Hi, we need a wooden garden table for people with small terraces, sold through garden shops. Four people eat at it every day, six when friends come. It should be the normal dining height of 760 mm, with at least 610 mm of knee height along the long sides. It stands outside all year, soaked in autumn and baked dry in summer, and nobody will look after it much. Some owners will take it apart every winter, so that has to work again and again.

It ships flat in one carton of at most 1.9 x 0.9 x 0.2 m, and the table itself may weigh 50 kg, because two people carry it through a house. Those two then put it up with ordinary household tools. People do climb on tables, so it must carry two adults of 75 kg near its centreline, about 800 mm apart, and sag less than 3 mm. It mustn't tip when someone leans 40 kg on any edge, and a 15 kg sideways shove at the top, from the side or the end, mustn't open a joint. Shops also want a blank spot of at least 40 x 12 mm for their own name, one that lasts outdoors.

We expect to make 1,000 a year. All-in cost should stay under 120 euros, including anything we send out. You know our joinery: the widest board we can plane is 200 mm, and we have nobody to fit joints by hand, so parts must go together as they come off the machines.

---

**What the terrace and the diners ask for**

Two adults near the centreline can both sit on one board, so one board must take 750 N at 400 mm to each side of the middle. The other cases are 400 N down at any edge and 150 N sideways at the top. I take the wood to range from 8 to 24 % moisture. Machined at 16 %, it then moves 2 % either way across the grain, and every joint must live with that.

**Decisions**

1. **Spruce, pressure-treated after machining.** The table holds about 0.10 m³ of wood. In spruce, at 420 to 450 kg/m³, that is 42 to 45 kg. In oak, at 700 kg/m³, the same sizes weigh 70 kg and cost far more. Treating after machining also protects the cut faces and holes. The copper salts attack zinc and aluminium, so screws, bolts and name plate are stainless steel, and the plate's pins are brass.

2. **Four boards with open gaps.** Three boards across 760 mm would each be 248 mm wide, too wide for our planer. Four are 184 mm, with 8 mm gaps. If the boards swell by 2 %, or 3.7 mm, a gap of 4.3 mm still lets the rain through.

3. **Boards 60 mm thick.** With supports 1,150 mm apart and a stiffness of 9,000 MPa, two loads of 750 N placed 175 mm inside them bend one board by 750 x 175 x (3 x 1,150² − 4 x 175²) / (24 x 9,000 x 3.31 million) = 0.7 mm. At 40 mm thick it would be 2.4 mm, which leaves little for the joints. The thickness also lets screws from below hold 50 mm deep with nothing showing on top.

4. **X-trestles, not corner posts.** Posts need rails, at most 90 mm deep above the knees, and their corner joints alone would resist a shove. In an X, the upper leg halves and the bars under the top form a triangle, which is stiff across the table without glue. The trestles stand 1,100 mm apart inside, or 550 mm for each of two diners a side. The top runs 250 mm past them for the occasional guest at each end.

5. **Legs half-lapped into one plane.** Two 50 mm legs laid side by side would make a trestle 100 mm thick. Two of those stacked under a 60 mm top come to 260 mm, too much for the carton. Half-lapped, they come to 160 mm. The notch is 2.5 mm wider than the 105 mm leg, which swells by 2.1 mm. The triangle therefore sets the angle, not the notch. Two 4 x 45 screws keep each lap shut.

6. **The crossing is the weak section.** Each leg is 25 mm thick there, and the stretcher's mortise leaves about 62 mm of its 105 mm width. With 750 N on a trestle, 96 mm off centre, one foot carries up to 485 N of that, at 328 mm from the middle. That is 159 N·m on a section modulus of about 35 cm³, or 4.6 MPa, which is modest against the 16 MPa of even C16 spruce.

7. **Leg heads clamped between two bars.** The inner batten is screwed to all four boards. The outer one hangs on two M8 bolts only, so it closes on the legs whether they are swollen or dry. With 400 N at the table's edge, 220 mm beyond a bolt, and all of it on one batten, 88 N·m on 10.7 cm³ beside a screw hole gives 8 MPa. Nuts lie in 15 mm recesses, clear of knees, and the bolts end level with the batten's face.

8. **Rain shed from the end grain.** Each leg head bears under an inner board only. Its flat seat stops at least 13 mm short of the gap and then falls away at 35 degrees, so water runs off outward.

9. **One stretcher, locked by wedges.** A bolt into its end would go slack unseen as the leg dries. Here a tenon passes through each crossing, and an upright wedge outside draws the shoulders tight. Leg and wedge together lose 2 % of 90 mm, or 1.8 mm. Driving the wedge 14 mm further takes up 2.3 mm at a taper of 1 in 6, but only 1.4 mm at 1 in 10. At 9.5 degrees the wedge still locks itself, as wood slips on wood at about 20 degrees.

10. **Name plate on a board's end.** It is 60 x 16 mm, with 48 mm clear between the pin heads.

**Making 1,000 a year**

- Boards: planed stock, crosscut; corners, eased edges and blind screw holes on the router.
- Battens: one moulded section with one bevel cut for both kinds. The inner ones are routed for screws, bolts and nuts; the outer ones get two holes in a drill jig.
- Legs: all four alike, routed from planed board. Outline, lap, mortise and holes come from one set-up, so they agree without fitting; a second set-up eases and countersinks.
- Stretcher: crosscut from moulded stock. The router cuts shoulders and wedge slots on edge, then tenon ends and eased edges lying flat.
- Wedges: routed from planed strip.
- Name plate: laser-cut, tumbled and passivated.
- Sent out: all wood, for treatment and drying back to 16 %.
- Bought: 16 screws 6 x 70, 4 screws 4 x 45, 4 carriage bolts M8 x 130 with large washers and plain nuts, 2 brass pins.

**Assembly in the workshop**

1. Lay the boards face down with spacers, and screw on the inner battens.
2. Pin on the name plate.
3. Close each pair of legs and drive the lap screws.
4. Hammer the bolts into the outer battens.

**Assembly on the terrace**

1. Slide both trestles onto the stretcher's tenons.
2. With two people, lower the top so that its battens come between the trestles.
3. Drop in the wedges and tap them down.
4. Push the outer battens' bolts through, then add washers and nuts.
5. Tighten with a 13 mm socket, and check for rocking.

**Check against the brief**

- Four diners: met, with 850 mm of edge each against the usual 600 mm, and 550 mm each between the trestles. Six: to be tested, as the end places are tight. The tenons end only 150 mm inside the table's ends, at shin height.
- Height 760 mm: met. Knee height 610 mm: met, with 650 mm under the battens and 700 mm elsewhere along the sides.
- Carton: met. The top with the trestles stacked between its battens is 160 mm high and 1,700 mm long; with the stretcher alongside it is 792 mm wide.
- Mass under 50 kg: not surely shown. On an assumed density it is about 45 kg at 16 % moisture and 48 kg at 24 %; treated tables must be weighed.
- Two adults, sag under 3 mm: the board bends 0.7 mm; the settling of the joints is to be tested.
- Tipping under 40 kg: met. At a side, 400 N x 52 mm = 21 N·m stands against 135 N·m from the table's weight, taken at only 42 kg; at an end, 101 against 246 N·m.
- Sideways shove: to be tested, with wedges and nuts tight. Lengthwise, the clamped heads share the moment with shoulders only 8.5 mm high, which may dent the legs. The wedges take up only 0.5 mm of that after a dry summer, so the pressure on the shoulders must be worked out, and taller ones drawn if it is too high.
- Outdoors all year: missed on upkeep, the rest to be tested. The fits allow for 8 to 24 % moisture. The owner must tap the wedges down and tighten the nuts after a dry spell. Left alone from 16 to 8 %, the wedged joints slacken by 1.8 mm and the bolted ones by 2 % of 115 mm, or 2.3 mm. Before release, either you accept one such tightening each summer, or wedges and nuts get springs that follow the shrinkage, which the model still lacks. The springs' force, room and cost would then have to be worked out, and either way the shove must be tried on a table soaked and dried out several times: the first summer uses 1.8 mm of the wedges' 2.3 mm, and wood that swells against a locked wedge gets dented.
- Household tools: met. Repeated dismantling: to be tested, as only soft wood keeps the bolts from turning; if they do turn, their necks need steel plates with square holes. Four nuts and two wedges undo it, and no wood screw is touched. Each bolt hole has only about 20 mm of wood above it in the leg, so the table should not be lifted roughly by its top. This stays open: the load that splits the leg must be worked out, and the bolts set lower in deeper battens if it is too small.
- Shop's name: met, at 48 x 16 mm.
- No hand fitting: to be tested on treated parts. At 24 %, the laps keep 0.4 mm of play and the tenons 0.3 mm; if warping takes more, notch and mortise must be widened.
- Cost under 120 euros: not costed. Wood, machining, fittings, treatment and carton must be priced before release. Spruce, few stock sections, one leg shape and joints without hand fitting serve it.

design.py (build123d, millimetres) builds the pieces and their assembly, and ends with product, the parts list, where each made piece names the folder of its shop programs. Its other words: bodies: what moves as one, the first standing still; joins: how the copies of a body hold; order: each copy with the way it comes from, and how far; carries: the load of its use; yearly: how many are made in a year; spec: the ratings, loads, sizes and flows of such a product.

FILE: design.py
"""Garden table: four planks on two half-lapped X-trestles, tied by a wedged through-tenon stretcher."""
from math import radians, sin, tan

from build123d import *


# The timber is machined at this moisture, in per cent, and dried back to it after its pressure treatment.
# The joints allow for 8 points more or less, which is 2 % across the grain.
MOISTURE = 16

# Top
LENGTH, WIDTH, HEIGHT = 1700, 760, 760
PLANK_T, GAP = 60, 8
PLANK_W = (WIDTH - 3 * GAP) / 4
INNER_X, OUTER_X = (PLANK_W + GAP) / 2, 3 * (PLANK_W + GAP) / 2
UNDERSIDE = HEIGHT - PLANK_T
TOP_CORNER = 50
CORNER = 5  # the remaining corners of planks, legs and tenons
PLANK_EASE, FRAME_EASE = 4, 3  # rounded edges: planks and stretcher; legs and battens

# Legs. Outline points are (from the table's middle, above the floor).
LEG_W, LEG_T, SLOPE = 105, 50, 52
GRAIN = 55  # the slope at which a leg comes out of the narrowest board
CROSS_Z = 398
TRESTLE_Y = 575
TOE, HEEL, INSTEP = (-334, 0), (-209, 0), (-232, 164)
WAIST = (150, 520)
HEAD_OUT, HEAD_IN = (235, UNDERSIDE), (125, UNDERSIDE)  # between the battens
SEAT_X, DRAIN_SLOPE = 175, 35  # the head bears under the inner plank only; from there it falls away and sheds the rain from the gap
ANKLE_Z, KNEE_Z, HIP_Z, NECK_Z = 95, 295, 437, 590  # where the curves leave the straight edges
SHIN_R, WAIST_R, BLEND_R = 250, 300, 60
LAP_PLAY, MORTISE_PLAY = 2.5, 1.5  # the leg swells by 2.1 and the tenon by 1.2; the rest is for the router's scatter

# The inner one is screwed to the planks. The outer one, the clamp batten, hangs on the bolts alone, so it closes on legs of any thickness.
BATTEN_L, BATTEN_W, BATTEN_H = 660, 40, 50  # length at half height
BATTEN_BEVEL = 45
BATTEN_Z = UNDERSIDE - BATTEN_H / 2
BATTEN_OFFSET = (LEG_T + BATTEN_W) / 2
BATTEN_Y, CLAMP_Y = TRESTLE_Y - BATTEN_OFFSET, TRESTLE_Y + BATTEN_OFFSET

# Stretcher and wedges; the far end is like the near one
STRETCHER_T, STRETCHER_H = 32, 75
TENON_H, TENON_OUT = 58, 100
SHOULDER_Y, FACE_Y = TRESTLE_Y - LEG_T / 2, TRESTLE_Y + LEG_T / 2
STRETCHER_L = 2 * (FACE_Y + TENON_OUT)
WEDGE_T, WEDGE_W, WEDGE_EASE = 13, 40, 6  # width at the tenon's middle
WEDGE_TAPER = 9.5  # 1 in 6, self-locking
WEDGE_TIP, WEDGE_HEEL, WEDGE_CROWN = -70, -40, 55  # heights from the tenon's middle
WEDGE_HEAD = 52  # 14 higher than when driven right home: that takes up 2.3, for 1.8 of drying and the bite, and 8 still bears above the mortise
WEDGE_R = 15
SLOT_W, SLOT_R = WEDGE_T + 0.6, 5.6
WEDGE_BITE = 0.04
SLOT_DRAW = 8  # the slot starts inside the mortise, so the wedge draws the shoulders tight

# Countersunk wood screws: diameter, length, clearance hole, pilot hole
PLANK_SCREW_D, PLANK_SCREW_L, PLANK_CLEAR, PLANK_PILOT = 6, 70, 7, 4
SINK_D, SINK_DEPTH = 14.3, 30  # counterbores, deep enough to seat the outermost screws in the bevels
PLANK_PILOT_DEPTH = PLANK_SCREW_L - (BATTEN_H - SINK_DEPTH) - PLANK_SCREW_D  # the screw's point makes its own way
PLANK_SCREWS = (-38, 38)  # from each plank's middle
PLANK_PILOTS = [(x, y) for y in (-BATTEN_Y, BATTEN_Y) for x in PLANK_SCREWS]
BATTEN_SCREWS = [middle + x for middle in (-OUTER_X, -INNER_X, INNER_X, OUTER_X) for x in PLANK_SCREWS]
LAP_SCREW_D, LAP_SCREW_L, LAP_CLEAR, LAP_PILOT = 4, 45, 4.5, 2.8
LAP_PILOT_DEPTH = LAP_SCREW_L - LEG_T / 2 + 1
LAP_SCREW_X = 44  # one screw from each face, so that all four legs are alike

# Carriage bolts DIN 603 M8 x 130, heads on the clamp battens; washers ISO 7093 and plain nuts ISO 4032, sunk on the knee side
BOLT_X = 160
BOLT_D, BOLT_L, BOLT_THREAD, BOLT_PITCH, BOLT_SHANK = 8, 130, 28, 1.25, 7.2
BOLT_HEAD, BOLT_DOME, BOLT_NECK = 20, 4.5, 5
NECK_HOLE, BOLT_HOLE = 8.5, 9  # the square neck bites into the clamp batten; leg and batten are clear
RECESS_D, RECESS_DEPTH = 25, 15
GRIP = LEG_T + 2 * BATTEN_W - RECESS_DEPTH
WASHER_D, WASHER_T, WASHER_HOLE = 24, 2, 8.4
NUT_AF, NUT_H = 13, 6.8

# Name plate and its pins
PLATE_L, PLATE_H, PLATE_T, PLATE_R = 60, 16, 0.91, 2
PLATE_Z = HEIGHT - 19
PIN_PITCH, PIN_HOLE = 52, 1.8
PIN_D, PIN_L, PIN_HEAD, PIN_DOME, PIN_POINT = 1.6, 15, 3.2, 1.2, 2.5

HANGING = (Align.CENTER, Align.CENTER, Align.MAX)
# A leg lies with its grain along X, with its origin in the crossing; on this plane it is drawn as it stands.
STANDING = Plane(Rot(0, 0, -GRAIN) * Pos(0, -CROSS_Z))


def face_edges(part):
    """The edges of a board's two faces."""
    faces = part.faces().sort_by(Axis.Z)
    return faces[0].edges() + faces[-1].edges()


def plank_outline(outer_corner):
    with BuildSketch() as outline:
        Rectangle(PLANK_W, LENGTH)
        fillet(outline.vertices().group_by(Axis.X)[-1], outer_corner)
        fillet(outline.vertices().group_by(Axis.X)[0], CORNER)
    return outline.sketch


def plank(outer_corner):
    with BuildPart() as board:
        extrude(plank_outline(outer_corner), PLANK_T)
        fillet(face_edges(board), PLANK_EASE)
        with Locations(PLANK_PILOTS):
            Hole(PLANK_PILOT / 2, PLANK_PILOT_DEPTH)
    return board.part


def make_inner_plank():
    return plank(CORNER)


def make_outer_plank():
    return plank(TOP_CORNER)


def batten_blank():
    with BuildPart() as blank:
        with BuildSketch(Plane.YZ):
            RectangleRounded(BATTEN_W, BATTEN_H, FRAME_EASE)
        extrude(amount=BATTEN_L / 2 + BATTEN_H, both=True)
        for end in (-1, 1):
            split(bisect_by=Plane(Location((end * BATTEN_L / 2, 0, 0), (0, -end * (90 - BATTEN_BEVEL), 0))))
    return blank.part


def make_batten():
    with BuildPart() as batten:
        add(batten_blank())
        with Locations([Location((x, 0, SINK_DEPTH - BATTEN_H / 2), (180, 0, 0)) for x in BATTEN_SCREWS]):
            Cylinder(SINK_D / 2, SINK_DEPTH, align=(Align.CENTER, Align.CENTER, Align.MIN), mode=Mode.SUBTRACT)
            CounterSinkHole(PLANK_CLEAR / 2, PLANK_SCREW_D, counter_sink_angle=90)
        with Locations([Location((x, -BATTEN_W / 2, 0), (90, 0, 0)) for x in (-BOLT_X, BOLT_X)]):
            CounterBoreHole(BOLT_HOLE / 2, RECESS_D / 2, RECESS_DEPTH)
    return batten.part


def make_clamp_batten():
    with BuildPart() as batten:
        add(batten_blank())
        with Locations([Location((x, 0, 0), (90, 0, 0)) for x in (-BOLT_X, BOLT_X)]):
            Hole(NECK_HOLE / 2)
    return batten.part


def leg_edge(side, z):
    """The point at height z on the leg's straight upper (-1) or lower (1) edge."""
    return (z - CROSS_Z) / tan(radians(SLOPE)) + side * LEG_W / 2 / sin(radians(SLOPE)), z


def leg_outline():
    ankle, hip = leg_edge(1, ANKLE_Z), leg_edge(1, HIP_Z)
    knee, neck = leg_edge(-1, KNEE_Z), leg_edge(-1, NECK_Z)
    with BuildSketch(STANDING) as outline:
        with BuildLine():
            lower, upper = Line(ankle, hip), Line(knee, neck)
            waist = RadiusArc(hip, WAIST, WAIST_R)
            TangentArc(WAIST, HEAD_OUT, tangent=waist % 1)
            Line(HEAD_OUT, HEAD_IN)
            TangentArc(neck, HEAD_IN, tangent=upper % 1)
            shin = RadiusArc(knee, INSTEP, SHIN_R)
            TangentArc(INSTEP, TOE, tangent=shin % 1)
            Line(TOE, HEEL)
            TangentArc(ankle, HEEL, tangent=-(lower % 0))
        make_face()
        with Locations((SEAT_X, UNDERSIDE)):
            Rectangle(LEG_W, LEG_W, rotation=-DRAIN_SLOPE, align=Align.MIN, mode=Mode.SUBTRACT)
        levels = outline.vertices().group_by(Axis.Y)
        fillet(levels[0] + levels[-2] + levels[-1], CORNER)
        fillet([outline.vertices().sort_by_distance(point)[0] for point in (knee, hip)], BLEND_R)
    return outline.sketch


def mortise_outline():
    with BuildSketch(STANDING) as outline:
        with Locations((0, CROSS_Z)):
            RectangleRounded(STRETCHER_T + MORTISE_PLAY, TENON_H + MORTISE_PLAY, PLANK_EASE)
    return outline.sketch


def make_leg():
    with BuildPart() as leg:
        extrude(leg_outline(), LEG_T / 2, both=True)
        fillet(face_edges(leg), FRAME_EASE)
        with BuildSketch(STANDING), Locations((0, CROSS_Z)):  # half-lap
            Rectangle(2 * LEG_W, LEG_W + LAP_PLAY, rotation=-SLOPE)
        extrude(amount=-LEG_T / 2, mode=Mode.SUBTRACT)
        extrude(mortise_outline(), LEG_T / 2, both=True, mode=Mode.SUBTRACT)
        with Locations(STANDING * Pos(LAP_SCREW_X, CROSS_Z, LEG_T / 2)):
            CounterSinkHole(LAP_CLEAR / 2, LAP_SCREW_D, counter_sink_angle=90)
        with Locations(STANDING * Pos(-LAP_SCREW_X, CROSS_Z)):
            Hole(LAP_PILOT / 2, LAP_PILOT_DEPTH)
        with Locations(STANDING * Pos(BOLT_X, BATTEN_Z)):
            Hole(BOLT_HOLE / 2)
    return leg.part


def wedge_width(height):
    return WEDGE_W + height * tan(radians(WEDGE_TAPER))


def slot_wall(height):
    return FACE_Y + wedge_width(height) - WEDGE_BITE


def stretcher_outline():
    with BuildSketch() as outline:
        RectangleRounded(STRETCHER_L, TENON_H, CORNER)
        Rectangle(2 * SHOULDER_Y, STRETCHER_H)
    return outline.sketch


def make_stretcher():
    """Lies flat, along X; Y is up in the table."""
    reach = STRETCHER_H / 2
    with BuildPart() as slot:
        with BuildSketch():
            Polygon((FACE_Y - SLOT_DRAW, -reach), (slot_wall(-reach), -reach), (slot_wall(reach), reach), (FACE_Y - SLOT_DRAW, reach), align=None)
        extrude(amount=SLOT_W / 2, both=True)
        fillet(slot.edges().sort_by(SortBy.LENGTH)[-4:], SLOT_R)
    with BuildPart() as stretcher:
        extrude(stretcher_outline(), STRETCHER_T / 2, both=True)
        fillet(face_edges(stretcher), PLANK_EASE)
        with Locations(Rot(0, 0, 0), Rot(0, 180, 0)):
            add(slot.part, mode=Mode.SUBTRACT)
    return stretcher.part


def wedge_outline():
    with BuildSketch() as outline:
        Polygon((0, WEDGE_TIP), (wedge_width(WEDGE_HEEL), WEDGE_HEEL), (wedge_width(WEDGE_CROWN), WEDGE_CROWN), (0, WEDGE_HEAD), align=None)
        fillet(outline.vertices().sort_by(Axis.X)[2:], WEDGE_R)
    return outline.sketch


def make_wedge():
    """The flat back, at X = 0, bears on the leg."""
    with BuildPart() as wedge:
        extrude(wedge_outline(), WEDGE_T / 2, both=True)
        fillet(face_edges(wedge).filter_by_position(Axis.X, 1, STRETCHER_H), WEDGE_EASE)
    return wedge.part


def make_name_plate():
    with BuildPart() as plate:
        with BuildSketch():
            RectangleRounded(PLATE_L, PLATE_H, PLATE_R)
        extrude(amount=PLATE_T)
        with GridLocations(PIN_PITCH, 0, 2, 1):
            Hole(PIN_HOLE / 2)
    return plate.part


def wood_screw(d, length):
    with BuildPart() as screw:
        with BuildSketch(Plane.XZ):
            Polygon((0, 0), (0, -length), (d / 2, 1.2 * d - length), (d / 2, -d / 2), (d, 0), align=None)
        revolve(axis=Axis.Z)
    return screw.part


def make_plank_screw():
    return wood_screw(PLANK_SCREW_D, PLANK_SCREW_L)


def make_lap_screw():
    return wood_screw(LAP_SCREW_D, LAP_SCREW_L)


def domed_head(d, height):
    ball = (d**2 / 4 + height**2) / (2 * height)
    with BuildPart() as head:
        with Locations((0, 0, height - ball)):
            Sphere(ball)
        split(bisect_by=Plane.XY, keep=Keep.TOP)
    return head.part


def make_carriage_bolt():
    with BuildPart() as bolt:
        Box(BOLT_D, BOLT_D, BOLT_NECK, align=HANGING)
        add(domed_head(BOLT_HEAD, BOLT_DOME))
        Cylinder(BOLT_SHANK / 2, BOLT_L, align=HANGING)
        with Locations((0, 0, BOLT_THREAD - BOLT_L)):
            Cylinder(BOLT_D / 2, BOLT_THREAD, align=HANGING)
    return bolt.part


def make_washer():
    with BuildPart() as washer:
        with BuildSketch():
            Circle(WASHER_D / 2)
        extrude(amount=WASHER_T)
        Hole(WASHER_HOLE / 2)
    return washer.part


def make_nut():
    with BuildPart() as nut:
        with BuildSketch():
            RegularPolygon(NUT_AF / 2, 6, major_radius=False)
        extrude(amount=NUT_H)
        Hole(BOLT_D / 2)
    return nut.part


def make_plate_pin():
    with BuildPart() as pin:
        with BuildSketch(Plane.XZ):
            Polygon((0, 0), (0, -PIN_L), (PIN_D / 2, PIN_POINT - PIN_L), (PIN_D / 2, 0), align=None)
        revolve(axis=Axis.Z)
        add(domed_head(PIN_HEAD, PIN_DOME))
    return pin.part


if __name__ == "__main__":
    inner_plank, outer_plank, leg = make_inner_plank(), make_outer_plank(), make_leg()
    batten, clamp_batten = make_batten(), make_clamp_batten()
    stretcher, wedge, name_plate, plate_pin = make_stretcher(), make_wedge(), make_name_plate(), make_plate_pin()
    plank_screw, lap_screw = make_plank_screw(), make_lap_screw()
    bolt, washer, nut = make_carriage_bolt(), make_washer(), make_nut()

    upright = Rot(90, 0, 0)  # a board's face looks toward -y
    lengthwise = Rot(0, 0, -90) * upright
    halves = [Rot(0, 0, 0), Rot(0, 0, 180)]
    crossings = [Pos(0, y, CROSS_Z) * half * upright for y in (-TRESTLE_Y, TRESTLE_Y) for half in halves]
    batten_seats = [half * Pos(0, BATTEN_Y, BATTEN_Z) for half in reversed(halves)]
    clamp_seats = [half * Pos(0, -CLAMP_Y, BATTEN_Z) for half in halves]
    bolt_heads = [seat * Pos(x, -BATTEN_W / 2) * upright for seat in clamp_seats for x in (-BOLT_X, BOLT_X)]
    nut_seats = [head * Pos(0, 0, -GRIP) * Rot(180, 0, 0) for head in bolt_heads]
    plate_seat = Pos(-INNER_X, -LENGTH / 2, PLATE_Z) * upright

    assembly = Compound(children=[
        *[half * Pos(INNER_X, 0, UNDERSIDE) * inner_plank for half in halves],  # Inner plank
        *[half * Pos(OUTER_X, 0, UNDERSIDE) * outer_plank for half in halves],  # Outer plank
        *[seat * batten for seat in batten_seats],  # Batten
        *[seat * clamp_batten for seat in clamp_seats],  # Clamp batten
        *[seat * Pos(x, 0, SINK_DEPTH - BATTEN_H / 2) * Rot(180, 0, 0) * plank_screw for seat in batten_seats for x in BATTEN_SCREWS],  # Plank screw
        *[crossing * Rot(0, 0, GRAIN) * leg for crossing in crossings],  # Leg
        *[crossing * Pos(LAP_SCREW_X, 0, LEG_T / 2) * lap_screw for crossing in crossings],  # Lap screw
        Pos(0, 0, CROSS_Z) * lengthwise * stretcher,  # Stretcher-1
        *[half * Pos(0, -FACE_Y, CROSS_Z) * lengthwise * wedge for half in halves],  # Wedge
        *[head * bolt for head in bolt_heads],  # Carriage bolt
        *[seat * washer for seat in nut_seats],  # Washer
        *[seat * Pos(0, 0, WASHER_T) * nut for seat in nut_seats],  # Nut
        plate_seat * name_plate,  # Name plate-1
        *[plate_seat * Pos(x, 0, PLATE_T) * plate_pin for x in (-PIN_PITCH / 2, PIN_PITCH / 2)],  # Plate pin
    ])


def copies(name, first, last):
    return [f"{name}-{n}" for n in range(first, last + 1)]


def put(names, way, travel):
    return {"put": names, "from": way, "travel": travel}


def trestle(name, front, back):
    return {"group": name, "steps": [
        {"put": [f"Leg-{back}"]},
        put([f"Leg-{front}"], NEAR, LEG_T),
        put([f"Lap screw-{front}"], NEAR, LAP_SCREW_L + 5),
        put([f"Lap screw-{back}"], FAR, LAP_SCREW_L + 5)]}


def clamp(name, n, way):
    return {"group": name, "steps": [{"put": [f"Clamp batten-{n}"]}, put(copies("Carriage bolt", 2 * n - 1, 2 * n), way, BOLT_L + 5)]}


NEAR, FAR, ABOVE, BELOW = [0, -1, 0], [0, 1, 0], [0, 0, 1], [0, 0, -1]
PLANKS = copies("Inner plank", 1, 2) + copies("Outer plank", 1, 2)
TIMBER = {"material": "spruce", "finish": "#c0ae78 spruce"}  # pressure-treated with copper salts, hence the green cast
STAINLESS = {"material": "stainless steel 304", "finish": "stainless steel"}  # the copper salts eat zinc and aluminium

product = {
    "name": "Garden table on X-trestles",
    "yearly": 1000,
    "pieces": {
        "Inner plank": {"folder": "inner_plank", **TIMBER},
        "Outer plank": {"folder": "outer_plank", **TIMBER},
        "Batten": {"folder": "batten", **TIMBER},
        "Clamp batten": {"folder": "clamp_batten", **TIMBER},
        "Leg": {"folder": "leg", **TIMBER},
        "Stretcher": {"folder": "stretcher", **TIMBER},
        "Wedge": {"folder": "wedge", **TIMBER},
        "Name plate": {"folder": "name_plate", **STAINLESS},
        "Plank screw": {"bought": f"WOOD {PLANK_SCREW_D}x{PLANK_SCREW_L}", **STAINLESS},
        "Lap screw": {"bought": f"WOOD {LAP_SCREW_D}x{LAP_SCREW_L}", **STAINLESS},
        "Carriage bolt": {"bought": f"carriage bolt M{BOLT_D} x {BOLT_L}, DIN 603, stainless A2", **STAINLESS, "grams": 49,
                          "threads": [{"male": True, "d": BOLT_D, "pitch": BOLT_PITCH, "from": [0, 0, -BOLT_L], "to": [0, 0, BOLT_THREAD - BOLT_L]}]},
        "Washer": {"bought": "large washer ISO7093 M8, 24 x 2, stainless A2", **STAINLESS, "grams": 6},
        "Nut": {"bought": "ISO4032 M8", **STAINLESS},
        "Plate pin": {"bought": "brass nail 1.6 x 15, round head 3.2", "material": "brass", "finish": "brass", "grams": 0.3},
    },
    "bodies": {"table": []},
    "joins": [[name, "Stretcher-1", "press"] for name in copies("Wedge", 1, 2)]
    # Each bolt's square neck is driven into its round hole, and stays tight there
    + [[name, f"Clamp batten-{n}", "press"] for n in (1, 2) for name in copies("Carriage bolt", 2 * n - 1, 2 * n)],
    # The table is put together upright. The top is lowered while the trestles are still free on their tenons; the wedges close them on
    # its battens. The bolts' necks are hammered home in the clamp battens on the bench. Four nuts and two wedges take it all apart.
    "order": [
        {"group": "top", "steps": [
            {"put": PLANKS},
            put(copies("Batten", 1, 2), BELOW, BATTEN_H),
            put(copies("Plank screw", 1, 2 * len(BATTEN_SCREWS)), BELOW, PLANK_SCREW_L + SINK_DEPTH),
            put(["Name plate-1"], NEAR, PIN_L),
            put(copies("Plate pin", 1, 2), NEAR, PIN_L + 5)]},
        trestle("near trestle", 1, 2),
        trestle("far trestle", 3, 4),
        clamp("near clamp", 1, NEAR),
        clamp("far clamp", 2, FAR),
        {"put": ["Stretcher-1"]},
        put(["@near trestle"], NEAR, LEG_T + TENON_OUT + 10),
        put(["@far trestle"], FAR, LEG_T + TENON_OUT + 10),
        put(["@top"], ABOVE, 2 * BATTEN_H),
        put(copies("Wedge", 1, 2), ABOVE, TENON_H - WEDGE_TIP),
        put(["@near clamp"], NEAR, LENGTH / 2 - FACE_Y),
        put(["@far clamp"], FAR, LENGTH / 2 - FACE_Y),
        *[put(copies(name, first, first + 1), way, BOLT_THREAD) for name in ("Washer", "Nut") for first, way in ((1, FAR), (3, NEAR))],
    ],
    "carries": [{"on": PLANKS, "newtons": 1500}],
    "spec": {
        "size": [LENGTH, WIDTH, HEIGHT],
        "grams": 42000,
        "loads": [
            *[{"on": "Inner plank-1", "newtons": 750, "way": BELOW, "at": [INNER_X, y, HEIGHT]} for y in (-400, 400)],
            {"on": "Outer plank-1", "newtons": 400, "way": BELOW, "at": [WIDTH / 2 - 100, 0, HEIGHT]},
            {"on": "Inner plank-1", "newtons": 150, "way": FAR, "at": [INNER_X, -LENGTH / 2, HEIGHT - PLANK_T / 2]},
            {"on": "Outer plank-1", "newtons": 150, "way": [-1, 0, 0], "at": [WIDTH / 2, 0, HEIGHT - PLANK_T / 2]}],
    },
}
